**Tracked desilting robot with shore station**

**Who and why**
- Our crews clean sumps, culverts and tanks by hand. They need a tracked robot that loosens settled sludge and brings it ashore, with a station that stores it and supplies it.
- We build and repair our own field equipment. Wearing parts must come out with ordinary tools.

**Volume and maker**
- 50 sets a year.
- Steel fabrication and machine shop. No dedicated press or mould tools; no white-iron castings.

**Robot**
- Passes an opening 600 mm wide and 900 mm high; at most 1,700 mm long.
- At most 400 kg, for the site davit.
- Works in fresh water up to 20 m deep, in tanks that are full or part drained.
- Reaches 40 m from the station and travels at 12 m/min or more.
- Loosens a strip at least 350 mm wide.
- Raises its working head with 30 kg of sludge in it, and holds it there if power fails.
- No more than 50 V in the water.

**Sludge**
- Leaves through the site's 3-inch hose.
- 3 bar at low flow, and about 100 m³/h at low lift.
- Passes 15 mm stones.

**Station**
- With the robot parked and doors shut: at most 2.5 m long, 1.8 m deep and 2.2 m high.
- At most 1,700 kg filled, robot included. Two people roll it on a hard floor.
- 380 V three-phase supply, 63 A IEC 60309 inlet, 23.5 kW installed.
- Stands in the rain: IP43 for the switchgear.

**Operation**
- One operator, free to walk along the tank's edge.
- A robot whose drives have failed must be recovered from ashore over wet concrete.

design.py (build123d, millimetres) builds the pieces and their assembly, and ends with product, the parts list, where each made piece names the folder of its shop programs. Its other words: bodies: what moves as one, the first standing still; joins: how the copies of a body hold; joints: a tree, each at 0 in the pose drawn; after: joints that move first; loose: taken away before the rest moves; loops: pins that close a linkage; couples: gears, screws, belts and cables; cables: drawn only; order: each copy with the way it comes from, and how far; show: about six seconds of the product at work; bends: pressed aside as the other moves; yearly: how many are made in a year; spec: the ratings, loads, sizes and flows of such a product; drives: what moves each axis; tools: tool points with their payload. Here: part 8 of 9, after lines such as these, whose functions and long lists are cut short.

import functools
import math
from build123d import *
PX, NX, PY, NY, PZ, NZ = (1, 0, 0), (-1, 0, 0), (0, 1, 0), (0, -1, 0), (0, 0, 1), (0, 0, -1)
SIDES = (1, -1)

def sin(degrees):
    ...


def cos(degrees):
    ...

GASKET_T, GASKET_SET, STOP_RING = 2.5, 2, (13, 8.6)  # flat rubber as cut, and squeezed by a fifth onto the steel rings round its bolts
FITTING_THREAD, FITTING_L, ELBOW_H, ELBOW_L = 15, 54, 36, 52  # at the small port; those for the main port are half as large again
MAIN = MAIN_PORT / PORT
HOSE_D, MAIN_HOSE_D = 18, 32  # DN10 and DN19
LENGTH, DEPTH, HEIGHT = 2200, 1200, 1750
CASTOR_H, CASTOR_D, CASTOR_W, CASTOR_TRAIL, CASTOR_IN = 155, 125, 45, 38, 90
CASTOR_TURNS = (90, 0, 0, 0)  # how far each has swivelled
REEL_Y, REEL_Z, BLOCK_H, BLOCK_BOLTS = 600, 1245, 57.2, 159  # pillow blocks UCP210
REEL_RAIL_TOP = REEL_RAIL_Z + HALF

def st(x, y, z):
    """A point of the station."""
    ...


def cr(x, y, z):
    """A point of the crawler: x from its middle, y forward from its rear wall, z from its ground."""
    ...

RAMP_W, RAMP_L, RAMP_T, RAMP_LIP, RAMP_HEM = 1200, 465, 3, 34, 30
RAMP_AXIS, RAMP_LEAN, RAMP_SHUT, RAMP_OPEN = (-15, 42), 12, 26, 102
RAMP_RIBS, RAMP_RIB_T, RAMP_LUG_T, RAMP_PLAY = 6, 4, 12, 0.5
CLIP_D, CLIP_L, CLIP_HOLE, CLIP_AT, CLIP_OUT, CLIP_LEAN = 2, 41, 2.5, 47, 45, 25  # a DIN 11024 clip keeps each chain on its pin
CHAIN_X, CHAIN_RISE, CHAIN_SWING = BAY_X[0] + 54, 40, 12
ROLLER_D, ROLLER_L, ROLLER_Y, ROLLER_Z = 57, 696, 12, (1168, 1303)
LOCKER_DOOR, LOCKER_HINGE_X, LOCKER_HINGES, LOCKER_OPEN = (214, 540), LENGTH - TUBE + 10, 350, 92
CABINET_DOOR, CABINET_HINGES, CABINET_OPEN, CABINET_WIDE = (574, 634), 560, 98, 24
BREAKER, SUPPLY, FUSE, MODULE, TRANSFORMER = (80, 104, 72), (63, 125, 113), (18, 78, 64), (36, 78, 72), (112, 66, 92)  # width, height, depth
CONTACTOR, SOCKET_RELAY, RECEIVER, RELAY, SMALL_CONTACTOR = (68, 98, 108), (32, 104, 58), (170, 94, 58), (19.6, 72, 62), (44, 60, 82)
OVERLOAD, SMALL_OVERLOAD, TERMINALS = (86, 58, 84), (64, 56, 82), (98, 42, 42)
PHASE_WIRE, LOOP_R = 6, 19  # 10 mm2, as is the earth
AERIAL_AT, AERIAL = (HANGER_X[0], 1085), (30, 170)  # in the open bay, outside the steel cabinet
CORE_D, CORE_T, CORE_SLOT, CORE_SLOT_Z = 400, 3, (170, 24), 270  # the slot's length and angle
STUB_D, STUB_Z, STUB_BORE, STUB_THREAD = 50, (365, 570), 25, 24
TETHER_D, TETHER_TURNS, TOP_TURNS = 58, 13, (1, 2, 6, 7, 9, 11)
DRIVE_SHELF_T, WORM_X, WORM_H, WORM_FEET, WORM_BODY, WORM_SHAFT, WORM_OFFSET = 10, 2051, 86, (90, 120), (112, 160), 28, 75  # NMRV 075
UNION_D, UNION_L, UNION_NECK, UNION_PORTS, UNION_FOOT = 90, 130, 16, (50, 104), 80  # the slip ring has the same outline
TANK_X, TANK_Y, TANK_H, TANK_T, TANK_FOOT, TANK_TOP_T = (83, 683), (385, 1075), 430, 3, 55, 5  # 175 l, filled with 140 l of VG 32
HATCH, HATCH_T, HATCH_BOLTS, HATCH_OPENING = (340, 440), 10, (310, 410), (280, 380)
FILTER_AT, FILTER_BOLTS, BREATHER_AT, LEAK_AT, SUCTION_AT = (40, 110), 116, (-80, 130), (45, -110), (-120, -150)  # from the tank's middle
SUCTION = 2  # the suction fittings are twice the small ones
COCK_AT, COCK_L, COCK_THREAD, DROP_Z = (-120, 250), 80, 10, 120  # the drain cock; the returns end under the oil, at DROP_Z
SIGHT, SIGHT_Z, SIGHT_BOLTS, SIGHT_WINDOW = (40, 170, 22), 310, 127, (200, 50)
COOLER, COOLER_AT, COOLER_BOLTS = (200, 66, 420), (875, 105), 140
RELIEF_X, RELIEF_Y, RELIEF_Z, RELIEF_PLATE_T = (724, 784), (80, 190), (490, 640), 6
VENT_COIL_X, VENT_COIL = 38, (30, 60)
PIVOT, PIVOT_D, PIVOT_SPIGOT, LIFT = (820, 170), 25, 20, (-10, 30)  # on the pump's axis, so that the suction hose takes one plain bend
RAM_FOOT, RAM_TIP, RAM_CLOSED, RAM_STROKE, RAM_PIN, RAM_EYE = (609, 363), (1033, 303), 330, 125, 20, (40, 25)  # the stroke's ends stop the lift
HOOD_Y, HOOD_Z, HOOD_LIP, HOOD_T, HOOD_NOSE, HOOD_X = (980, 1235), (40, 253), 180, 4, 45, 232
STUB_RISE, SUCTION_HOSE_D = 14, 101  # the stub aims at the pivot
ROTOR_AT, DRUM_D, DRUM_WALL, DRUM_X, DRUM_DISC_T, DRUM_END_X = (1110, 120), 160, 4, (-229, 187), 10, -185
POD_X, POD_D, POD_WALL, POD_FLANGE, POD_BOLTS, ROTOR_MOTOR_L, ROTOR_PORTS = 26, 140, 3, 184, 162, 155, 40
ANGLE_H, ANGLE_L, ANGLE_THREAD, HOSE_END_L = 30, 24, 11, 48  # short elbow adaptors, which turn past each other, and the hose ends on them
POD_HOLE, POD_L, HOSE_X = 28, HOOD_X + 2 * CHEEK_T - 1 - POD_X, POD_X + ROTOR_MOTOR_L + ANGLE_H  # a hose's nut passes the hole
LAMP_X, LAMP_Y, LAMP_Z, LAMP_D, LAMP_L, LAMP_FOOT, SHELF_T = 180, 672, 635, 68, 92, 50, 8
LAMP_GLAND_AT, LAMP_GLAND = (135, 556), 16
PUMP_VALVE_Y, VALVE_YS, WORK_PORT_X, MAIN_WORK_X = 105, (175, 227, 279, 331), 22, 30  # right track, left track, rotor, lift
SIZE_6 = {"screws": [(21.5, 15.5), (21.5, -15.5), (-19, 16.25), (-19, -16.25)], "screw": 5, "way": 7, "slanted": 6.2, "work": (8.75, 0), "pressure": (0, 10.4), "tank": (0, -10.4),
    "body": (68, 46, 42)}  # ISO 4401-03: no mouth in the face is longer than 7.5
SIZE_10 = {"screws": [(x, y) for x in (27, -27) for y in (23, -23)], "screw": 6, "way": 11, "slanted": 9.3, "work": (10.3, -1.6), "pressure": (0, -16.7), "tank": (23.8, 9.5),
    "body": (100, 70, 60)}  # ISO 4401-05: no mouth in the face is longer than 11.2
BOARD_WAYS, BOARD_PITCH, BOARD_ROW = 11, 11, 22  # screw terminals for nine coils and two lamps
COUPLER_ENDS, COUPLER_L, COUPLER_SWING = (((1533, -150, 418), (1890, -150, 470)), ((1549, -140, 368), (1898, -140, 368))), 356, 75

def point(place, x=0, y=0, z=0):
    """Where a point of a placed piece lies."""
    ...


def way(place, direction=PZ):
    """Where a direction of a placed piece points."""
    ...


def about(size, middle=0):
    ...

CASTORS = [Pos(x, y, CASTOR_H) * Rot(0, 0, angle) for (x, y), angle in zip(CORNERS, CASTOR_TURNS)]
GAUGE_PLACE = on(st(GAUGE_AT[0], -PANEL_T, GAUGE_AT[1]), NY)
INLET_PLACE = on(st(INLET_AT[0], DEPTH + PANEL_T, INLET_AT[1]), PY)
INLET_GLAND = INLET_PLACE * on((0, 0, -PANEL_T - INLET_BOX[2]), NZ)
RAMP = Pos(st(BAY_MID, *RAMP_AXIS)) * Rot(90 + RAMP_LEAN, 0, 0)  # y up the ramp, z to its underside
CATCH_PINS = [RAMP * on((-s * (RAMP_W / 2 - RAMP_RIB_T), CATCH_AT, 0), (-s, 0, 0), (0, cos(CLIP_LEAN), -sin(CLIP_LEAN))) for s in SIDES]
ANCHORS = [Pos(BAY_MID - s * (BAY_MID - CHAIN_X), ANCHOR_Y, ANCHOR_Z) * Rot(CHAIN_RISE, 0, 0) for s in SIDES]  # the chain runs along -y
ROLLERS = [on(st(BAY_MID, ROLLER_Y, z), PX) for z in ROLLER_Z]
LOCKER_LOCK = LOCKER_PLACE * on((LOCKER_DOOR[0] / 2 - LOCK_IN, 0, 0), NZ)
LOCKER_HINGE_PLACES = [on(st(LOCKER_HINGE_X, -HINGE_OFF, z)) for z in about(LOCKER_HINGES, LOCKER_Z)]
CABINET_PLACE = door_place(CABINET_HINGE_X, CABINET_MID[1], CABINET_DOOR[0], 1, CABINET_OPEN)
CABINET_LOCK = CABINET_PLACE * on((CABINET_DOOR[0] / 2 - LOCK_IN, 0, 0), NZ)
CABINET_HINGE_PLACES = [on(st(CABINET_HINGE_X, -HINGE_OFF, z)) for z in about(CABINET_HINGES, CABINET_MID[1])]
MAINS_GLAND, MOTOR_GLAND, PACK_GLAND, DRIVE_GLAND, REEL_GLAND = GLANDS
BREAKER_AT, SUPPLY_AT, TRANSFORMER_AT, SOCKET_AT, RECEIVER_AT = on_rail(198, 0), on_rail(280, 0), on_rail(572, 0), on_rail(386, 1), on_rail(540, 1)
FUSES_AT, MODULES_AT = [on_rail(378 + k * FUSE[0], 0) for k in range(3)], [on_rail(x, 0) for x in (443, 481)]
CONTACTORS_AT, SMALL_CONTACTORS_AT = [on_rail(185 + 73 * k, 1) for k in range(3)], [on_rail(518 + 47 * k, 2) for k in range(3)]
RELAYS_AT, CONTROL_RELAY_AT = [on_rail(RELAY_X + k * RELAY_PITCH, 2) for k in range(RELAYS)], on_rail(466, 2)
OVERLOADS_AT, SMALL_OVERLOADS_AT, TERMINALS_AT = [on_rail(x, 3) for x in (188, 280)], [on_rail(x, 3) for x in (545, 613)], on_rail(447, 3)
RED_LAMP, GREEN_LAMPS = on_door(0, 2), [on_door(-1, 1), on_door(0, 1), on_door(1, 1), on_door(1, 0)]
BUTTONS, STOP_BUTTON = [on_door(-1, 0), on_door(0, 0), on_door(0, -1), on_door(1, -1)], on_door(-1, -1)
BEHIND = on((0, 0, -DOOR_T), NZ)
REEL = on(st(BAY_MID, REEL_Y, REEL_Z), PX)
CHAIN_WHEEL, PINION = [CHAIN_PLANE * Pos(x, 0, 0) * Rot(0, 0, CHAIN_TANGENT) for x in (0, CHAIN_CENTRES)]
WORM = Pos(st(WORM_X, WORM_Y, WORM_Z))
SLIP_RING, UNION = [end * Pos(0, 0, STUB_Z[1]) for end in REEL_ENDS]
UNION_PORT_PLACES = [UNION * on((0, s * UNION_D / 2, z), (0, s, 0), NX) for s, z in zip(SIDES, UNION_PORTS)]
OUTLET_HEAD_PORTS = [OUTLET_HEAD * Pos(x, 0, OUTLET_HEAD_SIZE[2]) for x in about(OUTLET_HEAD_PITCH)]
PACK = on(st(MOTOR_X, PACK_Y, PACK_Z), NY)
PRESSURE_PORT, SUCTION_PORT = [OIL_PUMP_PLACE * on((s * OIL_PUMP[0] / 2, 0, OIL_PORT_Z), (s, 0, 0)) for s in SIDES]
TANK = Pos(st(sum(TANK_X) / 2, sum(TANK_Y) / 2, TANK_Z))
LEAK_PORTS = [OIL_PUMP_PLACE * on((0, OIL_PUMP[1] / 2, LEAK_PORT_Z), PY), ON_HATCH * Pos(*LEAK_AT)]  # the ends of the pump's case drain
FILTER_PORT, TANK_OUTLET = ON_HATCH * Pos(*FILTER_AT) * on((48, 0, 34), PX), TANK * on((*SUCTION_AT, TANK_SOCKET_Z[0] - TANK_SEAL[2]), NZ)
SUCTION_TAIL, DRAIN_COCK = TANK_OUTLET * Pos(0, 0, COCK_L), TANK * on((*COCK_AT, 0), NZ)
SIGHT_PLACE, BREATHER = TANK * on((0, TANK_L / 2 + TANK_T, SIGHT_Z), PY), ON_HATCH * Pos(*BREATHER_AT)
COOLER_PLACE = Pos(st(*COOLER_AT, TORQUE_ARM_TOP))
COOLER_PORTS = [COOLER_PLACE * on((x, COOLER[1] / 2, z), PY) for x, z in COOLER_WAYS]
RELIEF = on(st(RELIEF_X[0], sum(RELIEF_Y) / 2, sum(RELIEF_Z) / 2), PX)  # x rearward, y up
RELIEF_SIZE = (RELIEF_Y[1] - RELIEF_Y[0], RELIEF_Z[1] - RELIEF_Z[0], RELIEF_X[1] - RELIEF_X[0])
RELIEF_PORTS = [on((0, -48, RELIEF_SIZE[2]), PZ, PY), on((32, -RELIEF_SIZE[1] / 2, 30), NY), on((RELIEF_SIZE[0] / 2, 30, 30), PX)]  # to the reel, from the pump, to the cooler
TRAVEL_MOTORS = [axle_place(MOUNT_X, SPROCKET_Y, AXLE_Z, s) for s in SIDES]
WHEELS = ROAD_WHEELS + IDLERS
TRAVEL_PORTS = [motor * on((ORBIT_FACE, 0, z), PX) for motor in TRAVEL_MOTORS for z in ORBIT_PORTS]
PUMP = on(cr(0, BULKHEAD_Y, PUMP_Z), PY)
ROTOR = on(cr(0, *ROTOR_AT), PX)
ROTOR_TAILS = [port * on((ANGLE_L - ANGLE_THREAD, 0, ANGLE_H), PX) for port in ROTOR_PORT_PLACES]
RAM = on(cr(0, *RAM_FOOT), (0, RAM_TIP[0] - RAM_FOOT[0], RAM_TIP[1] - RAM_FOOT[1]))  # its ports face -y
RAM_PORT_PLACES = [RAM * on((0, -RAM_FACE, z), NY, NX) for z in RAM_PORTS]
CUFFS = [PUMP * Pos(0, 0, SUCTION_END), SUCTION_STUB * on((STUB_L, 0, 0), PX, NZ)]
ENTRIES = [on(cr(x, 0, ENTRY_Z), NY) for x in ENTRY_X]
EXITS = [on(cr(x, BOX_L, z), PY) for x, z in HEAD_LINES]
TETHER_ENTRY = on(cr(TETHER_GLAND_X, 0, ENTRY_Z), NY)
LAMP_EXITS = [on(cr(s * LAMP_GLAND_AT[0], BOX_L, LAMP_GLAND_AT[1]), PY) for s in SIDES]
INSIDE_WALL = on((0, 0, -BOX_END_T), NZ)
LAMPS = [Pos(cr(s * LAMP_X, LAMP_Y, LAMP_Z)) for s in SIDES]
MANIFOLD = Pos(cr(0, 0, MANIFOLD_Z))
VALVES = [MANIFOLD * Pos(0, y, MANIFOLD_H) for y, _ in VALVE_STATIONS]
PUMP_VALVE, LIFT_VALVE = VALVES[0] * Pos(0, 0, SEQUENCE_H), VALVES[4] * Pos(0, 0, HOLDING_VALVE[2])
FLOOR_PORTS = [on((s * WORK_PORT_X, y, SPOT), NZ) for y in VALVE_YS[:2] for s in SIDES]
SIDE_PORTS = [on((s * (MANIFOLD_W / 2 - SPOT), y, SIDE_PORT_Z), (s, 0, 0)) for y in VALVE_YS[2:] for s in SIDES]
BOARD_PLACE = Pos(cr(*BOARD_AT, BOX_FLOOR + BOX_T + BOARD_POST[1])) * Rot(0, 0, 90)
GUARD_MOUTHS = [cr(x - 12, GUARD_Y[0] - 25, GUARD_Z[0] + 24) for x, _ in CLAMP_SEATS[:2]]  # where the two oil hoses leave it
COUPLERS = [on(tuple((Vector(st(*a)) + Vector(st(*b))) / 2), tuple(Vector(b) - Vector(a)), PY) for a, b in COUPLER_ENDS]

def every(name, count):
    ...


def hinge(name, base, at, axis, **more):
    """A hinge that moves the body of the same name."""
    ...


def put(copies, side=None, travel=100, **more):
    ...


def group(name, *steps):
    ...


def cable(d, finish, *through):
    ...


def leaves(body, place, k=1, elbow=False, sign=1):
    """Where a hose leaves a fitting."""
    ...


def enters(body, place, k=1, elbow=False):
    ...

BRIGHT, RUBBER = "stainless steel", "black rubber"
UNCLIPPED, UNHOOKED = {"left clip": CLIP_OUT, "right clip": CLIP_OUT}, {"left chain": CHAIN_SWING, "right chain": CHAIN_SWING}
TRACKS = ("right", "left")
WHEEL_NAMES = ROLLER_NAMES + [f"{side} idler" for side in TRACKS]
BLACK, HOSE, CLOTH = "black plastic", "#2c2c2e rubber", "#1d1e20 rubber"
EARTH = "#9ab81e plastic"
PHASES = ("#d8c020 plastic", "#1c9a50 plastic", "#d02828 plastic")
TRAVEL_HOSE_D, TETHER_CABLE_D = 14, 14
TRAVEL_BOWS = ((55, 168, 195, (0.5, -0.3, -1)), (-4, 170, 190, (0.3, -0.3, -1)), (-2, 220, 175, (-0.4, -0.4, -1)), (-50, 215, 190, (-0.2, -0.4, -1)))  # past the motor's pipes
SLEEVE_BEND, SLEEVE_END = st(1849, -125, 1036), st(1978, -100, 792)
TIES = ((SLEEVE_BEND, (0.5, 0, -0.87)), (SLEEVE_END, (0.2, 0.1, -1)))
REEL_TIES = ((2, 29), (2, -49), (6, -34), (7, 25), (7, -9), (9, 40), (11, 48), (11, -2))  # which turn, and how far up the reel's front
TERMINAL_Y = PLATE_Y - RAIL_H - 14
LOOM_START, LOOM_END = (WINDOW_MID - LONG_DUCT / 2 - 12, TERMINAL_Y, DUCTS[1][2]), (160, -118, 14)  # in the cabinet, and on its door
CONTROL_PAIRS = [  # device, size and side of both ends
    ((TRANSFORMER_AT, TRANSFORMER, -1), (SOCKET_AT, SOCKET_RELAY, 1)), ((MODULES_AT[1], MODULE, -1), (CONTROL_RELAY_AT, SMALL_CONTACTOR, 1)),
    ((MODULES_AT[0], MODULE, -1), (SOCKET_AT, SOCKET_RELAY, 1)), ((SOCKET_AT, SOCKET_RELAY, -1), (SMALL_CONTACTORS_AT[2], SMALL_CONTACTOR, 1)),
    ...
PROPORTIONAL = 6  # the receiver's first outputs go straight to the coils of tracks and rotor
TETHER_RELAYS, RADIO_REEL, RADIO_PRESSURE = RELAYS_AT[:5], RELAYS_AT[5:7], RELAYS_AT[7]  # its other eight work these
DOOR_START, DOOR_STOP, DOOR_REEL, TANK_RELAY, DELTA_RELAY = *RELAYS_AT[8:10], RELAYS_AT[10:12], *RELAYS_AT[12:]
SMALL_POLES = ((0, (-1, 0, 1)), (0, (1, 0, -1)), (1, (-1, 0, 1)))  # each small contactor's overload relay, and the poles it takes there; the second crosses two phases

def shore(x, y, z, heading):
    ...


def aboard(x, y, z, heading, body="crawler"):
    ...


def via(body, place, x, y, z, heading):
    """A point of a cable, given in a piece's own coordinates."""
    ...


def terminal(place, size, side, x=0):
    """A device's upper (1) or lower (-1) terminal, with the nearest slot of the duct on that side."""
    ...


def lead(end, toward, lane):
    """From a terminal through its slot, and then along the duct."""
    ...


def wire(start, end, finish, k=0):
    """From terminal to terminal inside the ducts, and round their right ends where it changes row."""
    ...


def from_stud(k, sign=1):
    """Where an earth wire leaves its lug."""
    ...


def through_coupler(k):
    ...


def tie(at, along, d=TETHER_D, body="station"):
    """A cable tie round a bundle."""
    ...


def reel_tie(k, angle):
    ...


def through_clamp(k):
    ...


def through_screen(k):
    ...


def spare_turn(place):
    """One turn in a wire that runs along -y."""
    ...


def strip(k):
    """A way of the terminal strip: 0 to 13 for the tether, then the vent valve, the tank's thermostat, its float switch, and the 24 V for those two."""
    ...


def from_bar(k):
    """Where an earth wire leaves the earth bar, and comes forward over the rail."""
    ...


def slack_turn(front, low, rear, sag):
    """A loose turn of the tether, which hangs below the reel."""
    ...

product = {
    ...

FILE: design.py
    "joints": [
        *[hinge(f"castor {k}", "station", point(castor), PZ) for k, castor in enumerate(CASTORS, 1)],
        *[hinge(f"castor wheel {k}", f"castor {k}", point(castor, -CASTOR_TRAIL, 0, CASTOR_D / 2 - CASTOR_H), way(castor, PY)) for k, castor in enumerate(CASTORS, 1)],
        *[hinge(f"{side} chain", "station", point(anchor), way(anchor, (0, 0, -s)), range=[0, CHAIN_SWING], slack=True, after=UNCLIPPED) for side, anchor,
            s in zip(("left", "right"), ANCHORS, SIDES)],
        hinge("ramp", "station", point(RAMP), PX, range=[-RAMP_SHUT, RAMP_OPEN], after={**UNCLIPPED, **UNHOOKED}, holds_by=["Catch pin-1", "Ramp chain-1"]),
        *[{"name": name, "type": "slide", "on": "ramp", "moves": name, "at": point(pin, 0, 0, RAMP_RIB_T + CLIP_AT), "axis": way(pin, NX), "range": [0, CLIP_OUT],
            "loose": True} for name, pin in zip(UNCLIPPED, CATCH_PINS)],
        *[hinge(f"guide roller {k}", "station", point(roller), PX) for k, roller in enumerate(ROLLERS, 1)],
        hinge("locker door", "station", point(LOCKER_HINGE_PLACES[0]), PZ, range=[-LOCKER_OPEN, 1], lifts_off=True),
        hinge("locker lock", "locker door", point(LOCKER_LOCK), way(LOCKER_LOCK), range=[0, 90]),
        hinge("cabinet door", "station", point(CABINET_HINGE_PLACES[0]), NZ, range=[-CABINET_OPEN, CABINET_WIDE], lifts_off=True),
        hinge("cabinet lock", "cabinet door", point(CABINET_LOCK), way(CABINET_LOCK), range=[0, 90]),
        hinge("reel", "station", point(REEL), PX),
        hinge("reel drive", "station", point(PINION), PX),
        hinge("oil pump", "station", point(PACK), NY),
        {"name": "travel", "type": "slide", "on": "station", "moves": "crawler", "at": cr(0, 0, 0), "axis": NY, "range": [0, DEPTH + 2 * RAMP_L],
            "after": {"ramp": RAMP_OPEN}, "loose": True},
        *[hinge(f"{side} sprocket", "crawler", point(motor), PX) for side, motor in zip(TRACKS, TRAVEL_MOTORS)],
        *[hinge(name, "crawler", point(wheel), PX) for name, wheel in zip(WHEEL_NAMES, WHEELS)],
        hinge("impeller", "crawler", point(PUMP), NY),  # keys carry the torque; the end bolt has wedge-locking washers
        hinge("head", "crawler", cr(0, *PIVOT), PX, range=list(LIFT)),
        hinge("lift barrel", "crawler", point(RAM), PX),
        {"name": "lift rod", "type": "slide", "on": "lift barrel", "moves": "lift rod", "at": cr(0, *RAM_TIP), "axis": way(RAM)},
        hinge("rotor", "head", point(ROTOR), NX),  # its underside sweeps back, and the flights feed the middle
        *[hinge(f"coupler {k}", "crawler", mouth, NX, range=[0, COUPLER_SWING], slack=True) for k, mouth in enumerate(GUARD_MOUTHS, 1)],
    ],
    "loops": [
        {"between": ["lift rod", "head"], "at": cr(0, *RAM_TIP), "axis": PX},
    ],
    "couples": [
        {"follows": "reel drive", "drive": "reel", "between": ["Chain wheel-1", "Pinion-1"], "belt": "Reel chain-1"},
        *[{"follows": f"{side} idler", "drive": f"{side} sprocket", "between": [f"Sprocket-{k}", f"Idler-{k}"], "belt": f"Track-{k}"} for k,
            side in enumerate(TRACKS, 1)],
    ],
    "drives": [
        # the reel: 140 to 1, which locks itself; the limiter slips either way at 2.8 kN in the tether
        {"joint": "reel", "by": ["Reel motor-1", "Reel motor shaft-1"], "rated": 600, "peak": 650, "speed": 60},
        {"joint": "oil pump", "by": ["Main motor-1", "Main shaft-1"], "rated": 143, "peak": 300, "speed": 8820},
        *[{"joint": f"{side} sprocket", "by": [f"Travel motor-{k}", f"Travel shaft-{k}"], "rated": 300, "peak": 380, "speed": 144} for k, side in enumerate(TRACKS, 1)],  # 6 l/min, 15.8 m/min
        {"joint": "impeller", "by": ["Pump motor-1", "Pump motor shaft-1"], "rated": 35, "peak": 42, "speed": 16800},  # 57 l/min at 132 bar; 160 at a stall
        {"joint": "head", "by": ["Lift barrel-1", "Lift rod-1"], "rated": 1460, "peak": 1750, "speed": 10},  # pulls 10.3 to 12.3 kN on its shortest lever of 142; the lock valve holds it
        {"joint": "rotor", "by": ["Rotor motor-1", "Rotor shaft-1"], "rated": 250, "peak": 300, "speed": 600},  # 20 l/min
    ],
    # Rails
    # 380 V, 48 A: inlet in its box, main breaker of 63 A with a 30 mA earth-leakage trip, then
    #   three contactors (star-delta) and two overload relays to the main motor, 43 A, cable 7 x 6;
    #   three fuses of 10 A for all that follows:
    #   two small contactors (reversing) and an overload relay to the reel motor, 2.7 A, cable 4 x 1.5;
    #   a small contactor and an overload relay of 0.25 to 0.4 A to the cooler's fan, 0.3 A, cable 4 x 1.5;
    #   two phases each to the control transformer, 0.3 A, and to the 24 V supply, 0.8 A.
    # 220 V, 95 of 150 VA: the control transformer feeds only the contactors' coils, the timer and the door's lamps.
    # 24 V, trimmed to 27 for the 3 V that the tether loses, 8.5 A at most (230 of 240 W): five coils at once 6.5 A, lamps 1 A, vent valve,
    #   receiver and relays 1 A. The receiver's proportional outputs drive the six coils of tracks and rotor directly. Its relays switch
    #   slurry pump, lift, lamps, the reel's contactors and the vent valve. The crawler is reached by a cable 16 x 1.5, slip ring and terminal board.
    # The door's stop button and the phase monitor drop the stop relay, which cuts every contactor's coil. The worm holds the reel.
    # The transmitter's stop button, loss of radio, low oil and the main motor's overload relays drop only the valve contactor, which cuts the
    #   main motor's coils and the valves' 24 V: every valve shuts its supply, and the vent opens. The radio's outputs fall with its stop channel.
    # Oil over 70 C only opens the vent, until the radio shuts it again: pump and fan run on unloaded, and cool the tank by 10 K in 6 minutes.
    # The overload relays of reel and fan cut only their own contactors.
    # Earth, 10 mm2 like the phases: from the inlet to the earth bar, and from there to cabinet, frame and each motor's cable.
    # Of the small wires, the interlocks and the looped commons are left out
    # Oil, 160 bar, 63 l/min: tank, strainer, ball valve, pump, relief block, union, inner pipe, tether, manifold; back by union, cooler and filter.
    #   What the relief block spills or vents goes through cooler and filter too. A safety valve keeps the crawler's return under 80 bar.
    #   The pump destrokes at 160 bar, 20 under the relief valve. The vent shuts only in delta, so the motor starts unloaded.
    #   Tracks, rotor and lift are served first, at 120 bar or more; the slurry pump takes what is left, 57 l/min at most:
    #   dredging at 3 m/min (2.3 l/min) and 40 rpm (8 l/min) leaves it 53 l/min, which is 2,550 rpm.
    "cables": [
        # the tether
        cable(TETHER_D, CLOTH, shore(1800, REEL_Y, 1580, NY), shore(1790, 300, 1420, (0, -0.6, -0.8)), shore(1760, ROLLER_Y, sum(ROLLER_Z) / 2 + 4, (0, -1, -0.2)),
              *[("station", *place) for place in TIES]),
        *[tie(*place) for place in TIES],
        *[reel_tie(*place) for place in REEL_TIES],
        tie(st(2002, -120, 724), (0.3, -0.1, -1), 66),
        tie(st(1482, -160, 405), (1, 0, -0.5), 84, "coupler 2"),
        cable(40, CLOTH, ("station", SLEEVE_END, (0, 0.3, -1)), shore(1966, -70, 630, (-0.1, 0.1, -1)), shore(1968, -60, 515, NZ)),  # the sleeve's loose end
        slack_turn(1116, 1230, 1344, 60),
        slack_turn(1686, 1572, 1572, 12),
        slack_turn(1800, 1790, 1686, 55),
        *[cable(MAIN_HOSE_D, HOSE, ("station", SLEEVE_END, (0.2 + 0.3 * k, 0, -1)), shore(*bow, (-0.15, -0.05, -1)), *through_coupler(k),
                (f"coupler {k + 1}", st(*rise), heading), ("crawler", GUARD_MOUTHS[k], (0.3, 0.8, 0.55)), *through_clamp(k), enters("crawler", ENTRIES[k], MAIN))
          for k, (bow, rise, heading) in enumerate((((2002, -150, 610), (1434, -150, 432), (-0.8, -0.3, 0.5)), ((2066, -152, 520), (1454, -167, 407), (-0.6, -0.2, 0.8))))],
        cable(TETHER_CABLE_D, BLACK, ("station", SLEEVE_END, (0.3, -0.2, -1)), shore(1925, -175, 580, (-0.8, 0, -0.6)), via("coupler 1", COUPLERS[0], -10, 45, -100, NZ),
              aboard(50, -352, 425, (-1, -0.2, 0.1)), aboard(-48, -285, 460, (-0.1, 0.85, 0.5)), *through_clamp(2), aboard(-62, -105, 556, (-0.4, 1, 0.3)),
              via("crawler", TETHER_ENTRY, 0, 0, 27, NZ), via("crawler", TETHER_ENTRY, 0, 0, -12, NZ), aboard(-110, 58, 500, (-0.4, 0.2, -1)),
                  aboard(-140, 105, 440, (-0.1, 0.7, -0.7)),
              via("crawler", BOARD_PLACE, 0, -BOARD_ROW, 16, NZ)),
        cable(8, "#b4b8ba plastic", *[("coupler 2", st(1462 + 14 * sin(k * 35) + 108 * sin(90 * k), -172 - 1.2 * k, 290 + 112 * cos(90 * k)),
            (cos(90 * k), 0, -sin(90 * k))) for k in range(9)]),  # the spare lead, coiled
        # oil on the crawler
        *[cable(TRAVEL_HOSE_D, HOSE, leaves("crawler", MANIFOLD * a), aboard(*bow), enters("crawler", b)) for a, b, bow in zip(FLOOR_PORTS, TRAVEL_PORTS, TRAVEL_BOWS)],
        cable(HOSE_D, HOSE, leaves("crawler", MANIFOLD * SIDE_PORTS[0]), aboard(200, 370, 425, PY), enters("crawler", EXITS[0] * INSIDE_WALL)),
        cable(HOSE_D, HOSE, leaves("crawler", MANIFOLD * SIDE_PORTS[1]), aboard(-200, 350, 420, (0, 1, 0.3)), aboard(-100, 420, 470, PX), aboard(120, 420, 492, PX),
            enters("crawler", EXITS[1] * INSIDE_WALL)),
        cable(HOSE_D, HOSE, leaves("crawler", MANIFOLD * SIDE_PORTS[2]), aboard(193, 396, 407, (-0.1, 1, 0.1)), aboard(90, 457, 440, (-1, -0.1, 0)), aboard(-15, 450, 452, NX),
            enters("crawler", EXITS[2] * INSIDE_WALL)),
        cable(HOSE_D, HOSE, leaves("crawler", MANIFOLD * SIDE_PORTS[3]), aboard(-150, 440, 452, (0.9, 0.1, 0.4)), enters("crawler", EXITS[3] * INSIDE_WALL)),
        *[cable(HOSE_D, HOSE, leaves("crawler", EXITS[k]), aboard(135 + 20 * k, 760 - 20 * k, 620 + 20 * k, (-0.1, 0.1, 1)), aboard(120 + 30 * k, 850, 740 + 10 * k, PY),
            aboard(175 + 25 * k, 1030 + 20 * k, 520, (0.2, 0.3, -1), "head"),
                aboard(HOSE_X, y, HOOD_Z[1] + 20, NZ, "head"), via("head", ROTOR_TAILS[k], 0, 0, HOSE_END_L, NZ)) for k,
                    y in enumerate(about(ROTOR_PORTS, ROTOR_AT[0]))],
        *[cable(HOSE_D, HOSE, leaves("crawler", EXITS[2 + k]), aboard(-23 + 30 * k, 740 + 5 * k, 620 + 30 * k, (0.4 - 0.2 * k, -0.15, 1)),
            aboard(-73 + 34 * k, 780 + 40 * k, 733 + 57 * k, (-1, 0.3 + 0.3 * k, 0)),
                aboard(-150 + 40 * k, 765 + 110 * k, 580, (0.2 - 0.5 * k, -0.1, -1)), enters("lift barrel", RAM_PORT_PLACES[k], elbow=True)) for k in (0, 1)],
        cable(SUCTION_HOSE_D, RUBBER, via("crawler", CUFFS[0], 0, 0, 0, PZ), via("head", CUFFS[1], 0, 0, 0, NZ)),  # wire-reinforced; one bend, of radius 330 with the head down
        # leads on the crawler
        cable(6, BLACK, via("crawler", BOARD_PLACE, -5 * BOARD_PITCH, BOARD_ROW, 14, PZ), aboard(-170, 85, 520, (0.3, 0.1, 1)), aboard(-110, 100, 583, PX),
            via("crawler", PUMP_VALVE, -sum(SIZE_10["body"][::2]) / 2, 0, SIZE_10["body"][2] + 30, (0.5, 0, -1))),
        *[cable(6, BLACK, via("crawler", BOARD_PLACE, BOARD_PITCH * (k - 4), BOARD_ROW, 14, PZ), aboard(-170, 135 + 20 * k, 470, (0.3, 0.4, 1)),
            aboard(-95 if s < 0 else 0, y, 530, PX), via("crawler", valve, s * sum(SIZE_6["body"][::2]) / 2, 0, SIZE_6["body"][2] + 30, NZ))
          for k, (y, valve, s) in enumerate((y, valve, s) for y, valve in zip(VALVE_YS, VALVES[1:4]) for s in SIDES)],
        *[cable(6, BLACK, via("crawler", BOARD_PLACE, BOARD_PITCH * (k - 4), BOARD_ROW, 14, PZ), aboard(-170, 135 + 20 * k, 470, (0.3, 0.4, 1)),
            *[aboard(x, VALVE_YS[3] + 5 * s, z, PX) for x, z in over], via("crawler", LIFT_VALVE, s * sum(SIZE_6["body"][::2]) / 2, 0, SIZE_6["body"][2] + 30, NZ))
          for k, (s, over) in enumerate(zip(SIDES, (((-70, 580), (20, 580)), ((-90, 565),))), 6)],  # over the feed pipes, to the lift's valve
        *[cable(8, BLACK, via("crawler", BOARD_PLACE, BOARD_PITCH * (k + 4), BOARD_ROW, 14, PZ), aboard(-150, 300, 530, PY), aboard(s * LAMP_GLAND_AT[0], 470, 530, PY),
            via("crawler", LAMP_EXITS[k], 0, 0, -12, PZ), via("crawler", LAMP_EXITS[k], 0, 0, 18, PZ),
                aboard(s * 125, 640, 600, PZ), aboard(s * 131, 586, 663, (s * 0.2, -1, 0)), aboard(s * 160, 565, 648, (s, 0.25, -0.4)),
                    via("crawler", LAMPS[k], 0, -LAMP_L / 2 - 16, 0, PY)) for k, s in enumerate(SIDES)],
        # oil in the station
        cable(44, HOSE, leaves("station", SUCTION_TAIL, SUCTION), shore(240, 360, 600, (-0.1, -1, -0.8)), enters("station", SUCTION_PORT, SUCTION, True)),
        cable(MAIN_HOSE_D, HOSE, leaves("station", PRESSURE_PORT, MAIN, True), shore(633, 438, 315, (0, -0.1, -1)), shore(754, 255, 254, (0.1, -0.6, 0.8)),
            enters("station", RELIEF * RELIEF_PORTS[1], MAIN)),
        cable(MAIN_HOSE_D, HOSE, leaves("station", RELIEF * RELIEF_PORTS[0], MAIN, True), shore(815, 150, 900, (-0.1, 0.1, 1)), shore(800, 330, 1200, (0, 0.7, 0.7)),
            enters("station", UNION_PORT_PLACES[1], MAIN)),
        cable(MAIN_HOSE_D, HOSE, leaves("station", UNION_PORT_PLACES[0], MAIN), shore(850, 846, 1356, (0.2, 0, 1)), shore(880, 600, 1462, (0, -0.9, -0.4)),
            enters("station", COOLER_PORTS[0], MAIN)),
        cable(MAIN_HOSE_D, HOSE, leaves("station", COOLER_PORTS[1], MAIN), shore(800, 640, 1560, PY), enters("station", FILTER_PORT, MAIN)),
        cable(MAIN_HOSE_D, HOSE, leaves("station", RELIEF * RELIEF_PORTS[2], MAIN), shore(745, 420, 800, PZ), shore(812, 432, 1070, (0.5, -0.1, 1)),
            enters("station", COOLER_PORTS[2], MAIN)),
        cable(HOSE_D, HOSE, leaves("station", LEAK_PORTS[0], elbow=True), shore(600, 300, 520, (0.4, 0.6, 0.7)), shore(715, 520, 950, PZ),
            shore(712, 580, 1420, (0, 0.2, 1)), enters("station", LEAK_PORTS[1], elbow=True)),
        cable(HOSE_D, HOSE, via("station", TANK, *LEAK_AT, TANK_H + TANK_TOP_T + HATCH_T + GASKET_SET - FITTING_L, NZ),
            via("station", TANK, *LEAK_AT, DROP_Z, NZ)),  # the case drain's drop hose, in the tank
        cable(6, HOSE, shore(745, RELIEF_Y[0] + 14, RELIEF_Z[1], PZ), shore(660, 130, 790, NX), via("station", GAUGE_PLACE, 0, 0, -50, PZ)),
        *[cable(MAIN_HOSE_D, HOSE, leaves("reel", port, MAIN), via("reel", REEL, -70, 36 * k - 18, 110, (-0.5, 0, 1)),
            via("reel", REEL, -CORE_D / 2, 36 * k - 18, CORE_SLOT_Z - 30, (-0.8, 0, 0.6))) for k, port in enumerate(OUTLET_HEAD_PORTS)],
        # mains and control
        cable(TETHER_CABLE_D, BLACK, via("reel", SLIP_RING, 0, 0, -22, NZ), via("reel", REEL, 0, 0, STUB_Z[0] - 10, NZ), via("reel", REEL, -80, 0, CORE_SLOT_Z + 20, NX),
            via("reel", REEL, -CORE_D / 2, 0, CORE_SLOT_Z + 50, (-0.9, 0, 0.4))),
        cable(22, BLACK, via("station", INLET_PLACE, 0, 0, -45, NZ), via("station", INLET_GLAND, 0, 0, 34, PZ), shore(200, 600, 760, NY), via("station", MAINS_GLAND, 0, 0, 34, NZ),
            via("station", MAINS_GLAND, 0, 0, -20, NZ)),
        cable(22, BLACK, via("station", MOTOR_GLAND, 0, 0, -20, PZ), via("station", MOTOR_GLAND, 0, 0, 34, PZ), via("station", PACK, 0, 225, -110, NZ)),
        cable(30, BLACK, shore(2130, 650, 1105, NZ), shore(2105, 665, 560, NZ), shore(2100, 700, 260, NZ), shore(2100, 570, 72, NY), shore(2100, 400, 330, (0, -0.3, 1)),
            shore(2130, 360, 1105, PZ)),  # the site's mains lead, hung up under the tray
        cable(11, BLACK, via("station", DRIVE_GLAND, 0, 5.5, -12, PZ), via("station", DRIVE_GLAND, 0, 5.5, 34, PZ), shore(700, 290, 925, PX), shore(925, 330, 1300, PZ),
            via("station", COOLER_PLACE, 34, COOLER[1] / 2 + 80, COOLER[2] / 2, NY)),
        cable(11, BLACK, via("station", DRIVE_GLAND, 0, -5.5, -12, PZ), via("station", DRIVE_GLAND, 0, -5.5, 34, PZ), shore(560, 290, 920, (1, 0.5, 0)),
            shore(712, 330, 1100, PZ), shore(900, 290, 1680, PX), shore(1800, 300, 1680, PX), *through_screen(1), shore(2040, 600, 1600, (0, 1, -0.3)),
            via("station", WORM, 0, WORM_OFFSET - 120, 205, PY)),

        cable(TETHER_CABLE_D, BLACK, via("station", TERMINALS_AT, 30, -TERMINALS[1] / 2, 20, NY), via("station", REEL_GLAND, 0, 0, -12, PZ),
            via("station", REEL_GLAND, 0, 0, 34, PZ),
              shore(640, 280, 915, (1, 0.5, 0)), shore(712, 300, 1100, PZ), shore(900, 270, 1680, PX), shore(1800, 255, 1680, PX), *through_screen(0),
                  shore(2090, 450, 1480, (0, 0.3, -1)), via("station", SLIP_RING, UNION_D / 2 - 7, 0, 80, NX)),
        cable(6, BLACK, via("station", TERMINALS_AT, 36, -TERMINALS[1] / 2, 30, NY), via("station", PACK_GLAND, 4, 4, -14, PZ), via("station", PACK_GLAND, 4, 4, 34, PZ),
            shore(620, 170, 820, (1, 0, -0.1)), via("station", RELIEF, VENT_COIL_X, RELIEF_SIZE[1] / 2 + VENT_COIL[1], RELIEF_SIZE[2] / 2, NY)),  # to the vent valve
        cable(6, BLACK, via("station", TERMINALS_AT, 44, -TERMINALS[1] / 2, 20, NY), via("station", PACK_GLAND, -4, 4, -14, PZ), via("station", PACK_GLAND, -4, 4, 34, PZ),
            shore(360, 240, 915, PY), shore(383, 990, 930, PY), shore(383, 1095, 1040, PZ), via("station", SIGHT_PLACE, 0, SIGHT[1] / 2, SIGHT[2] / 2, NY)),  # to the tank's two switches
        *[cable(PHASE_WIRE, finish, via("station", MAINS_GLAND, 0, 0, -20, NZ), shore(150, 135 + 8 * k, 1048, NX), shore(100 + 7 * k, 170, 1200, PZ),
            shore(100 + 7 * k, 190, 1600, PZ), via("station", BREAKER_AT, 27 * (k - 1), BREAKER[1] / 2, 30, NY)) for k, finish in enumerate(PHASES)],
        *[cable(PHASE_WIRE, finish, via("station", BREAKER_AT, 27 * (k - 1), -BREAKER[1] / 2, 48, NY),
            via("station", place, 22 * (k - 1), CONTACTOR[1] / 2, 64, NY)) for place in CONTACTORS_AT[:2] for k, finish in enumerate(PHASES)],
        *[cable(PHASE_WIRE, finish, via("station", a, 22 * (k - 1), -CONTACTOR[1] / 2, 68, NY), *spare_turn(a * Pos(22 * (k - 1), -112, 76)),
            via("station", b, 22 * (k - 1), OVERLOAD[1] / 2 + 50, 76, NY), via("station", b, 22 * (k - 1), OVERLOAD[1] / 2, 54, NY))
          for a, b in zip(CONTACTORS_AT, OVERLOADS_AT) for k, finish in enumerate(PHASES)],
        *[cable(6, BLACK, via("station", place, 22 * k, -OVERLOAD[1] / 2, 50, NY), via("station", to, 4 * k, y, -12, PZ)) for place, to,
            y in zip(OVERLOADS_AT + SMALL_OVERLOADS_AT, (MOTOR_GLAND, MOTOR_GLAND, DRIVE_GLAND, DRIVE_GLAND), (0, 0, -5.5, 5.5)) for k in (-1, 0, 1)],
        *[cable(PHASE_WIRE, finish, via("station", CONTACTORS_AT[1], 22 * (k - 1), -CONTACTOR[1] / 2, 50, NY),
            via("station", CONTACTORS_AT[2], 22 * (k - 1), -CONTACTOR[1] / 2, 50, PY)) for k, finish in enumerate(PHASES)],  # to the star point
        # fused 380 V, to the phase monitor, the transformer, the 24 V supply and the small contactors
        *[wire(terminal(BREAKER_AT, BREAKER, -1, 27 * (k - 1)), terminal(FUSES_AT[k], FUSE, -1), finish, k) for k, finish in enumerate(PHASES)],
        *[wire(terminal(FUSES_AT[k], FUSE, 1), terminal(MODULES_AT[0], MODULE, 1), finish, k) for k, finish in enumerate(PHASES)],
        *[wire(terminal(FUSES_AT[k], FUSE, 1), terminal(TRANSFORMER_AT, TRANSFORMER, 1, x), PHASES[k], 3 + k) for k, x in enumerate(about(20))],
        *[wire(terminal(FUSES_AT[k], FUSE, 1), terminal(SUPPLY_AT, SUPPLY, -1, x), PHASES[k], 4 + k) for k, x in enumerate(about(54), 1)],
        *[wire(terminal(FUSES_AT[k], FUSE, 1), terminal(place, SMALL_CONTACTOR, 1, 12 * (k - 1)), finish, k) for place in SMALL_CONTACTORS_AT for k, finish in enumerate(PHASES)],
        *[wire(terminal(place, SMALL_CONTACTOR, -1, 12 * (k - 1)), terminal(SMALL_OVERLOADS_AT[to], SMALL_OVERLOAD, 1, 20 * poles[k]), finish, k)
          for place, (to, poles) in zip(SMALL_CONTACTORS_AT, SMALL_POLES) for k, finish in enumerate(PHASES)],
        # 220 V and 24 V, each with its return
        *[wire(terminal(*start, x), terminal(*end, x), finish, k) for k, (start, end) in enumerate(CONTROL_PAIRS) for x, finish in ((-10, PHASES[2]), (10, BLACK))],
        *[wire(terminal(RECEIVER_AT, RECEIVER, -1, 10 * k - 65), strip(k), PHASES[2], k) for k in range(PROPORTIONAL)],
        *[wire(terminal(RECEIVER_AT, RECEIVER, -1, 10 * k - 65), terminal(place, RELAY, 1), PHASES[2], k)
          for k, place in enumerate((*TETHER_RELAYS, *RADIO_REEL, RADIO_PRESSURE), PROPORTIONAL)],
        *[wire(terminal(place, RELAY, -1), strip(k), BLACK, k) for k, place in enumerate(TETHER_RELAYS, PROPORTIONAL)],
        # the reel's two coils, fed straight from the stop relay, and switched by radio or from the door
        *[wire(terminal(SOCKET_AT, SOCKET_RELAY, -1, -10), terminal(relay, RELAY, 1), PHASES[2], k) for k, relay in enumerate((*RADIO_REEL, *DOOR_REEL))],
        *[wire(terminal(relay, RELAY, -1), terminal(place, SMALL_CONTACTOR, -1, 18), PHASES[2], 3 + k) for relays in (RADIO_REEL, DOOR_REEL)
          for k, (relay, place) in enumerate(zip(relays, SMALL_CONTACTORS_AT))],
        *[wire(terminal(TRANSFORMER_AT, TRANSFORMER, -1, 10), terminal(place, SMALL_CONTACTOR, 1, 18), BLACK, 5) for place in SMALL_CONTACTORS_AT[:2]],
        # the vent valve, through two relays in series; the first holds itself through the tank's thermostat
        wire(terminal(CONTACTORS_AT[1], CONTACTOR, -1, 30), terminal(DELTA_RELAY, RELAY, 1), PHASES[2], 1),
        wire(terminal(RADIO_PRESSURE, RELAY, -1), terminal(DELTA_RELAY, RELAY, -1), BLACK, 2),
        wire(terminal(DELTA_RELAY, RELAY, -1), strip(14), BLACK, 3),
        wire(strip(15), terminal(RADIO_PRESSURE, RELAY, -1), PHASES[2], 5),
        # the valve contactor's coil, through the float switch's relay, the radio's stop channel, the door's buttons and the main motor's overload relays
        wire(strip(16), terminal(TANK_RELAY, RELAY, -1), PHASES[2], 4),
        *[wire(terminal(relay, RELAY, 1), terminal(CONTROL_RELAY_AT, SMALL_CONTACTOR, 1, -18), BLACK, k) for k, relay in enumerate((DOOR_START, DOOR_STOP, TANK_RELAY))],
        wire(terminal(RECEIVER_AT, RECEIVER, -1, 75), terminal(CONTROL_RELAY_AT, SMALL_CONTACTOR, 1, 18), BLACK, 6),
        *[wire(terminal(place, OVERLOAD, 1, 36), terminal(CONTROL_RELAY_AT, SMALL_CONTACTOR, -1, -18), BLACK, k) for k, place in enumerate(OVERLOADS_AT)],
        wire(terminal(DOOR_START, RELAY, 1), terminal(SOCKET_AT, SOCKET_RELAY, -1, 10), BLACK, 3),  # resets the stop relay
        *[cable(2.6, PHASES[2], *lead(terminal(relay, RELAY, 1), -1, TERMINAL_Y), shore(*LOOM_START, NX)) for relay in (DOOR_START, DOOR_STOP, *DOOR_REEL)],
        *[cable(2.6, finish, *lead(terminal(SOCKET_AT, SOCKET_RELAY, -1, x), -1, TERMINAL_Y), shore(*LOOM_START, NX)) for x, finish in ((-10, PHASES[2]), (10, BLACK))],
        # earth
        cable(PHASE_WIRE, EARTH, *from_bar(0), shore(290, 130, 1062, (-1, -0.3, -0.1)), shore(232, 135, 1030, (-1, 0, -0.4)), from_stud(0, -1)),
        *[cable(d, EARTH, *from_bar(k), via("station", to, 0, -5, -14, PZ))
          for k, d, to in ((1, PHASE_WIRE, MAINS_GLAND), (2, PHASE_WIRE, MOTOR_GLAND), (4, 3, DRIVE_GLAND), (5, 3, DRIVE_GLAND))],
        cable(PHASE_WIRE, EARTH, *from_bar(3), via("station", PACK_GLAND, 0, -4, -14, PZ), via("station", PACK_GLAND, 0, -4, 34, PZ), shore(440, 110, 935, PX),
            shore(505, 75, 965, (0, -0.7, 0.7)), from_stud(3, -1)),
        cable(4, EARTH, from_stud(1), shore(150, 34, 1055, PZ), shore(135, -15, 1085, NY), from_stud(2, -1)),
        cable(PHASE_WIRE, EARTH, via("station", INLET_PLACE, 18, 0, -45, NZ), via("station", INLET_PLACE, 70, -52, -45, PZ), from_stud(4, -1)),
        cable(3, BLACK, via("station", RECEIVER_AT, RECEIVER[0] / 2, 0, 20, PX), shore(660, 150, 1150, NZ), shore(645, 120, 1058, (-0.6, 0, -0.8)),
            shore(560, 130, 1048, NX), via("station", REEL_GLAND, 6, 0, -12, PZ), via("station", REEL_GLAND, 6, 0, 34, PZ), shore(700, 340, 935, (1, 0.5, 0)),
              shore(930, 1000, 1080, (0, 1, 0.3)), shore(AERIAL_AT[0] - AERIAL[0] / 2, AERIAL_AT[1], REEL_RAIL_TOP + 5, PX)),  # the aerial's lead
        cable(18, "#aab0b8 plastic", shore(*LOOM_START, NY), shore(LOOM_START[0], 165, 1300, NY), shore(140, 90, 1335, NY), shore(150, 0, 1250, NY),
            via("cabinet door", CABINET_PLACE, -245, 30, 40, NY), via("cabinet door", CABINET_PLACE, -243, -55, 24, NY), via("cabinet door", CABINET_PLACE, -180, -118, 22, PX),
              via("cabinet door", CABINET_PLACE, *LOOM_END, PX)),  # the door's loom
        *[cable(3, BLACK, via("cabinet door", place * BEHIND, 0, 0, deep, PZ), via("cabinet door", place * BEHIND, 36, 0, deep - 10, NZ),
            via("cabinet door", CABINET_PLACE, point(CABINET_PLACE.inverse() * place)[0] + 45, LOOM_END[1], 22, PX),
                via("cabinet door", CABINET_PLACE, *LOOM_END, PX))
          for places, deep in (((RED_LAMP, *GREEN_LAMPS), 50), ((*BUTTONS, STOP_BUTTON), 62)) for place in places],
    ],
    "order": [
        # the frame is welded face by face, then painted
        put(["Sill-1"]),
        put(["Corner post-1", "Corner post-2"], NY, 80),
        put(["Front top rail-1"], NY, 80),
        put(["Inner post-1"], NY, 80),
        put(["Front rail-1"], NY, 80),
        put(["Hanger-1", "Hanger-2"], NY, 80),
        put(["Brace-1", "Brace-2"], NY, 80),
        put(["Gusset-1", "Gusset-2"], NY, 80),
        put(every("Cross tube", 15), PY, 80),
        put(["Shelf tube-1"], PY, 80),
        put(["Bearer-1", "Bearer-2"], PY, 80),
        put(["Reel rail-1", "Reel rail-2"], PY, 80),
        put(["Sill-2"], PY, 80),
        put(["Corner post-3", "Corner post-4"], PY, 80),
        put(["Rear top rail-1"], PY, 80),
        put(["Inner post-2"], PY, 80),
        put(["Rear rail-1", "Rear rail-2"], PY, 80),
        put(["Rear hanger-1"], PY, 80),
        put(["Rear tie-1"], PY, 80),
        put(["Beam sleeve-1", "Beam sleeve-2"], PY, 60),
        put(["Beam sleeve-3", "Beam sleeve-4"], NY, 60),
        put(every("Block sleeve", 4), NZ, 60),
        put(every("Bearer boss", 8), PZ, 20),
        put(every("Tab", 8), NY, 40),
        put(["Tab-9", "Tab-10", "Tab-11", "Tab-12", "Tab-13", "Tab-14", "Tab-15", "Tab-16", "Tab-17", "Tab-18", "Tab-19", "Tab-20", "Tab-37", "Tab-38", "Tab-39",
            "Tab-40"], PY, 40),
        put(every("Tab", 28)[20:], NX, 40),
        put(every("Tab", 36)[28:], PX, 40),
        put(["Lifting lug-1", "Lifting lug-2"], NY, 40),
        put(["Lifting lug-3", "Lifting lug-4"], PY, 40),
        put(every("Castor pad", 4), NZ, 40),
        put(["Deck-1"], PZ, 100),
        put(["Roof rib-1", "Roof rib-2"], PZ, 60),
        put(["Ramp lug-1", "Ramp lug-2", "Ramp seat-1", "Ramp seat-2"], NY, 40),
        put(["Chain ear-1"], PX, 40),
        put(["Chain ear-2"], NX, 40),
        put(every("Roller ear", 4), NY, 70),
        put(["Locker floor-1"], PY, 300),
        put(["Locker wall-1"], PY, 300),
        put(["Keeper-1"], NY, 40),
        put(["Locker hinge pin-1", "Locker hinge pin-2"], NY, 40),
        put(["Bed-1", "Bed-2"], PZ, 30),
        put(["Drive shelf-1"], path=[[0, 0, 30], [0, -60, 0], [320, 0, 0]]),
        put(["Chain tray-1"], path=[[0, 0, -150], [-250, 0, 0], [0, 1000, 0]]),
        put(["Chain screen-1"], PZ, 600),
        put(["Torque arm-1"], NX, 30),
        put(["Cooler shelf-1"], PY, 200),
        put(["Relief plate-1"], PY, 30),
        put(["Roof-1"], PZ, 100),
        put(["Roof-2"], PZ, 100),
        put(["Cabinet gland-7", "Cabinet gland-8"], PX, 300),
        put(["Gland nut-7", "Gland nut-8"], path=[[-60, 0, 0], [0, 0, -100], [0, 1000, 0]]),
        put(["Earth stud-4"], path=[[0, 30, 0], [0, 0, -150], [0, -300, 0]]),
        group("roof beam",
            put(["Roof beam-1"]),
            put(["Beam end-1"], NY, 30),
            put(["Beam end-2"], PY, 30),
        ),
        put(["@roof beam"], NZ, 100),
        put(["Beam screw-1", "Beam screw-2"], NY, 65),
        put(["Beam screw-3", "Beam screw-4"], PY, 65),
        put(["Castor plate-1", "Castor fork-1", "Castor wheel-1", "Castor tyre-1"], NZ, 60),
        put(["Castor plate-2", "Castor fork-2", "Castor wheel-2", "Castor tyre-2"], NZ, 60),
        put(["Castor plate-3", "Castor fork-3", "Castor wheel-3", "Castor tyre-3"], NZ, 60),
        put(["Castor plate-4", "Castor fork-4", "Castor wheel-4", "Castor tyre-4"], NZ, 60),
        put(["Castor bolt-1", "Castor bolt-3"], path=[[0, 0, -14], point(Rot(0, 0, CASTOR_TURNS[0]), 0, 60)]),
        put(["Castor bolt-2", "Castor bolt-4"], path=[[0, 0, -14], point(Rot(0, 0, CASTOR_TURNS[0]), 0, -60)]),
        put(["Castor bolt-5", "Castor bolt-7"], path=[[0, 0, -14], point(Rot(0, 0, CASTOR_TURNS[1]), 0, 60)]),
        put(["Castor bolt-6", "Castor bolt-8"], path=[[0, 0, -14], point(Rot(0, 0, CASTOR_TURNS[1]), 0, -60)]),
        put(["Castor bolt-9", "Castor bolt-11"], path=[[0, 0, -14], point(Rot(0, 0, CASTOR_TURNS[2]), 0, 60)]),
        put(["Castor bolt-10", "Castor bolt-12"], path=[[0, 0, -14], point(Rot(0, 0, CASTOR_TURNS[2]), 0, -60)]),
        put(["Castor bolt-13", "Castor bolt-15"], path=[[0, 0, -14], point(Rot(0, 0, CASTOR_TURNS[3]), 0, 60)]),
        put(["Castor bolt-14", "Castor bolt-16"], path=[[0, 0, -14], point(Rot(0, 0, CASTOR_TURNS[3]), 0, -60)]),
        # power pack
        put(every("Buffer", 4), PZ, 30),
        group("power pack",
            put(["Main motor-1", "Main shaft-1"]),
            put(["Jaw coupling-1"], NY, 70),
            put(["Bell housing-1"], NY, 200),
            put(["Bell bolt-1", "Bell bolt-2"], path=[[0, 36, 0], [0, 0, 200]]),
            put(["Bell bolt-3", "Bell bolt-4"], path=[[0, 36, 0], [0, 0, -200]]),
            put(["Oil pump-1", "Oil pump shaft-1"], NY, 60),
            put(["Oil pump bolt-1", "Oil pump bolt-2"], NY, 36),
            put(["Station elbow-1"], PX, 30),
            put(["Suction elbow-1"], NX, 40),
            put(["Leak elbow-1"], PZ, 30),
        ),
        put(["@power pack"], path=[[0, 0, 42], [-750, 0, 0]]),
        put(every("Spindle nut", 8)[4:], PZ, 16),
        group("tank",
            put(["Tank shell-1"]),
            put(["Tank socket-1"], PZ, 450),
            put(["Baffle-1"], PZ, 520),
            put(["Rear tank end-1"], PY, 20),
            put(["Tank end-1"], NY, 20),
            put(["Tank foot-1", "Tank foot-2"], NY, 20),
            put(["Tank foot-3", "Tank foot-4"], PY, 20),
            put(["Tank top-1"], PZ, 20),
            put(["Hatch ring-1"], PZ, 20),
            put(["Tank seal-1"], NZ, 20),
            put(["Suction valve-1", "Drain cock-1"], NZ, 40),
            put(["Gland nut-9"], path=[[0, 0, 40], [60, -130, 0], [0, 0, 500]]),
            put(["Sight gauge-1"], PY, 30),
            put(["Bracket nut-5", "Bracket nut-6"], path=[[0, -220, 0], [0, 0, 300]]),
            put(["Strainer-1"], path=[[0, 0, 40], [60, 30, 0], [0, 0, 500]]),
            put(["Hatch gasket-1"], PZ, 20),
            put(every("Stop ring", 34)[26:], PZ, 20),
            group("hatch",
                put(["Hatch-1"]),
                put(["Return filter-1"], PZ, 260),
                put(["Hatch bolt-9", "Hatch bolt-10"], PZ, 25),
                put(["Breather-1"], PZ, 100),
                put(["Leak elbow-2"], PZ, 30),
                put(["Bulkhead tail-5"], NZ, 30),
                put(["Station fitting-7"], PX, 30),
            ),
            put(["@hatch"], PZ, 270),
            put(every("Hatch bolt", 8), PZ, 120),
        ),
        put(["@tank"], path=[[0, 0, 112], [-750, 0, 0]]),
        put(every("Cabinet bolt", 8)[4:], PZ, 17),
        put(["Suction fitting-1"], path=[[0, 0, -70], [0, 700, 0]]),
        put(["Relief block-1"], PX, 80),
        put(["Relief bolt-1", "Relief bolt-2"], NX, 25),
        put(["Station elbow-2"], PX, 30),
        put(["Station fitting-8"], NZ, 30),
        put(["Station fitting-9"], PY, 30),
        put(["Cooler-1"], path=[[0, 0, 12], [0, 1200, 0]]),
        put(["Hatch bolt-11", "Hatch bolt-12"], NZ, 25),
        put(["Station fitting-5", "Station fitting-6", "Station fitting-10"], PY, 30),
        group("reel",
            put(["Reel core-1"]),
            put(["Reel disc-1"], PX, 20),
            put(["Reel disc-2"], NX, 20),
            put(["Reel rim-1"], PX, 30),
            put(["Reel rim-2"], NX, 30),
        ),
        put(["@reel"], PY, 1100),
        group("drive stub",
            put(["Drive stub-1"]),
            put(["Stub flange-1"], NX, 40),
        ),
        put(["@drive stub"], path=[[30, 0, 0], [0, 0, 10], [390, 0, 0]]),
        group("oil stub",
            put(["Oil stub-1"]),
            put(["Stub flange-2"], PX, 40),
        ),
        put(["@oil stub"], path=[[-160, 0, 0], [0, 750, 0]]),
        put(every("Stub bolt", 6), path=[[30, 0, 0], [0, 0, 3], [390, 0, 0]]),
        put(every("Stub bolt", 12)[6:], path=[[-210, 0, 0], [0, 750, 0]]),
        put(["Pillow block-1", "Block ring-1"], path=[[145, 0, 0], [0, 0, 12], [20, 0, 0], [0, 0, 150], [250, 0, 0]]),
        put(["Pillow block-2", "Block ring-2"], path=[[-160, 0, 0], [0, 750, 0]]),
        put(["Block bolt-1"], path=[[0, 0, 95], [0, 208, 0], [-200, 0, 0], [0, 500, 0]]),
        put(["Block bolt-2"], path=[[0, 0, 95], [0, -208, 0], [-200, 0, 0], [0, -500, 0]]),
        put(["Block bolt-3", "Block bolt-4"], path=[[0, 0, 95], [-130, 0, 0], [0, 800, 0]]),
        put(every("Block nut", 4), path=[[0, 0, -400], [0, -800, 0]]),
        put(["Ring screw-1"], path=[[0, 0, 20], [350, 0, 0]]),
        put(["Ring screw-2"], path=[[0, 0, 60], [-80, 0, 0], [0, 750, 0]]),
        put(["Reel key-1"], path=[way(CHAIN_WHEEL, (40, 0, 0)), [300, 0, 0]]),
        put(["Chain wheel-1"], path=[[82, 0, 0], [0, 0, 180], [250, 0, 0]]),
        put(["Sprocket screw-1"], path=[way(CHAIN_WHEEL, (40, 0, 0)), [300, 0, 0]]),
        put(["Swivel bush-1"], path=[[0, 0, 40], [0, 700, 0]]),
        put(["Swivel bush-2"], path=[[0, 0, 40], [200, 0, 0]]),
        group("union",
            put(["Union case-1", "Union core-1"]),
            put(["Station fitting-3"], PY, 30),
            put(["Station fitting-4"], NY, 30),
        ),
        put(["@union"], path=[[-30, 0, 0], [0, 800, 0]]),
        # the inner pipe and the outlet head go in through a hand hole of the reel
        put(["Inner pipe-1"], path=[[250, 0, 0], [0, 0, 125], [-398, 0, 0], [0, 750, 0]]),
        group("outlet head",
            put(["Outlet head-1"]),
            put(["Station fitting-1", "Station fitting-2"], PX, 30),
        ),
        put(["@outlet head"], path=[[60, 0, 0], [0, 0, 125], [-350, 0, 0], [0, 750, 0]]),
        put(["Slip ring case-1", "Slip ring core-1"], PX, 250),
        put(["Swivel bolt-1", "Swivel bolt-2"], path=[[0, 0, -450], [0, -700, 0]]),
        group("reel drive",
            put(["Reel motor-1", "Reel motor shaft-1"]),
            put(["Pinion-1"], NX, 50),
            put(["Sprocket screw-2"], (0, 0.0515, 0.9987), 20),
        ),
        put(["@reel drive"], path=[[0, 0, 2], [0, -120, 0], [320, 0, 0]]),
        put(every("Reel motor bolt", 4), path=[[0, 0, -120], [0, 400, 0]]),
        put(["Reel chain-1"], in_place="threaded"),
        put(["Tether-1"], in_place="wound"),
        group("ramp",
            put(["Ramp-1"]),
            put(every("Ramp rib", 6), way(RAMP, NY), 500),
            put(["Ramp tube-1"], way(RAMP), 40),
            put(["Catch pin-1"], NX, 60),
            put(["Catch pin-2"], PX, 60),
        ),
        put(["@ramp"], path=[[0, 0, 6], [0, -80, 0]]),
        put(["Ramp pivot-1"], NX, 55),
        put(["Ramp pivot-2"], PX, 55),
        # the crawler is built beside the station
        group("crawler",
            put(["Hull floor-1"]),
            put(["Hull side-1"], PX, 20),
            put(["Hull side-2"], NX, 20),
            put(["Stern-1"], PZ, 260),
            put(["Bulkhead-1"], PZ, 260),
            put(["Saddle-1", "Saddle-2"], PZ, 20),
            put(every("Chock", 4), PZ, 20),
            put(["Pivot boss-1"], PX, 20),
            put(["Pivot boss-2"], NX, 20),
            put(every("Pillar", 4), PX, 20),
            put(every("Pillar", 8)[4:], NX, 20),
            put(["Tension bar-1"], PX, 20),
            put(["Tension bar-2"], NX, 20),
            group("travel drive 1",
                put(["Motor plate-1"]),
                put(["Travel motor-1", "Travel shaft-1"], NX, 70),
                put(["Travel motor screw-1", "Travel motor screw-2"], NX, 180),
            ),
            put(["@travel drive 1"], PX, 180),
            put(every("Pillar bolt", 4), PX, 30),
            put(["Sprocket key-1"], PY, 20),
            group("sprocket 1",
                put(["Sprocket hub-1"]),
                put(["Sprocket-1"], NX, 30),
                put(every("Hub pin", 2), PX, 25),
                put(every("Sprocket bolt", 4), PX, 25),
            ),
            put(["@sprocket 1"], PX, 80),
            put(["End washer-1"], PX, 20),
            put(["Lock washer-1"], PX, 20),
            put(["Hub bolt-1"], PX, 25),
            group("travel drive 2",
                put(["Motor plate-2"]),
                put(["Travel motor-2", "Travel shaft-2"], PX, 70),
                put(["Travel motor screw-3", "Travel motor screw-4"], PX, 180),
            ),
            put(["@travel drive 2"], NX, 180),
            put(every("Pillar bolt", 8)[4:], NX, 30),
            put(["Sprocket key-2"], PY, 20),
            group("sprocket 2",
                put(["Sprocket hub-2"]),
                put(["Sprocket-2"], PX, 30),
                put(every("Hub pin", 4)[2:], NX, 25),
                put(every("Sprocket bolt", 8)[4:], NX, 25),
            ),
            put(["@sprocket 2"], NX, 80),
            put(["End washer-2"], NX, 20),
            put(["Lock washer-2"], NX, 20),
            put(["Hub bolt-2"], NX, 25),
            put(every("Travel fitting", 4), path=[[0, 80, 0], [0, 0, 300]]),
            put(["Tension nut-1", "Tension nut-2"], NY, 20),
            put(["Tension bolt-1", "Tension bolt-2"], NY, 90),
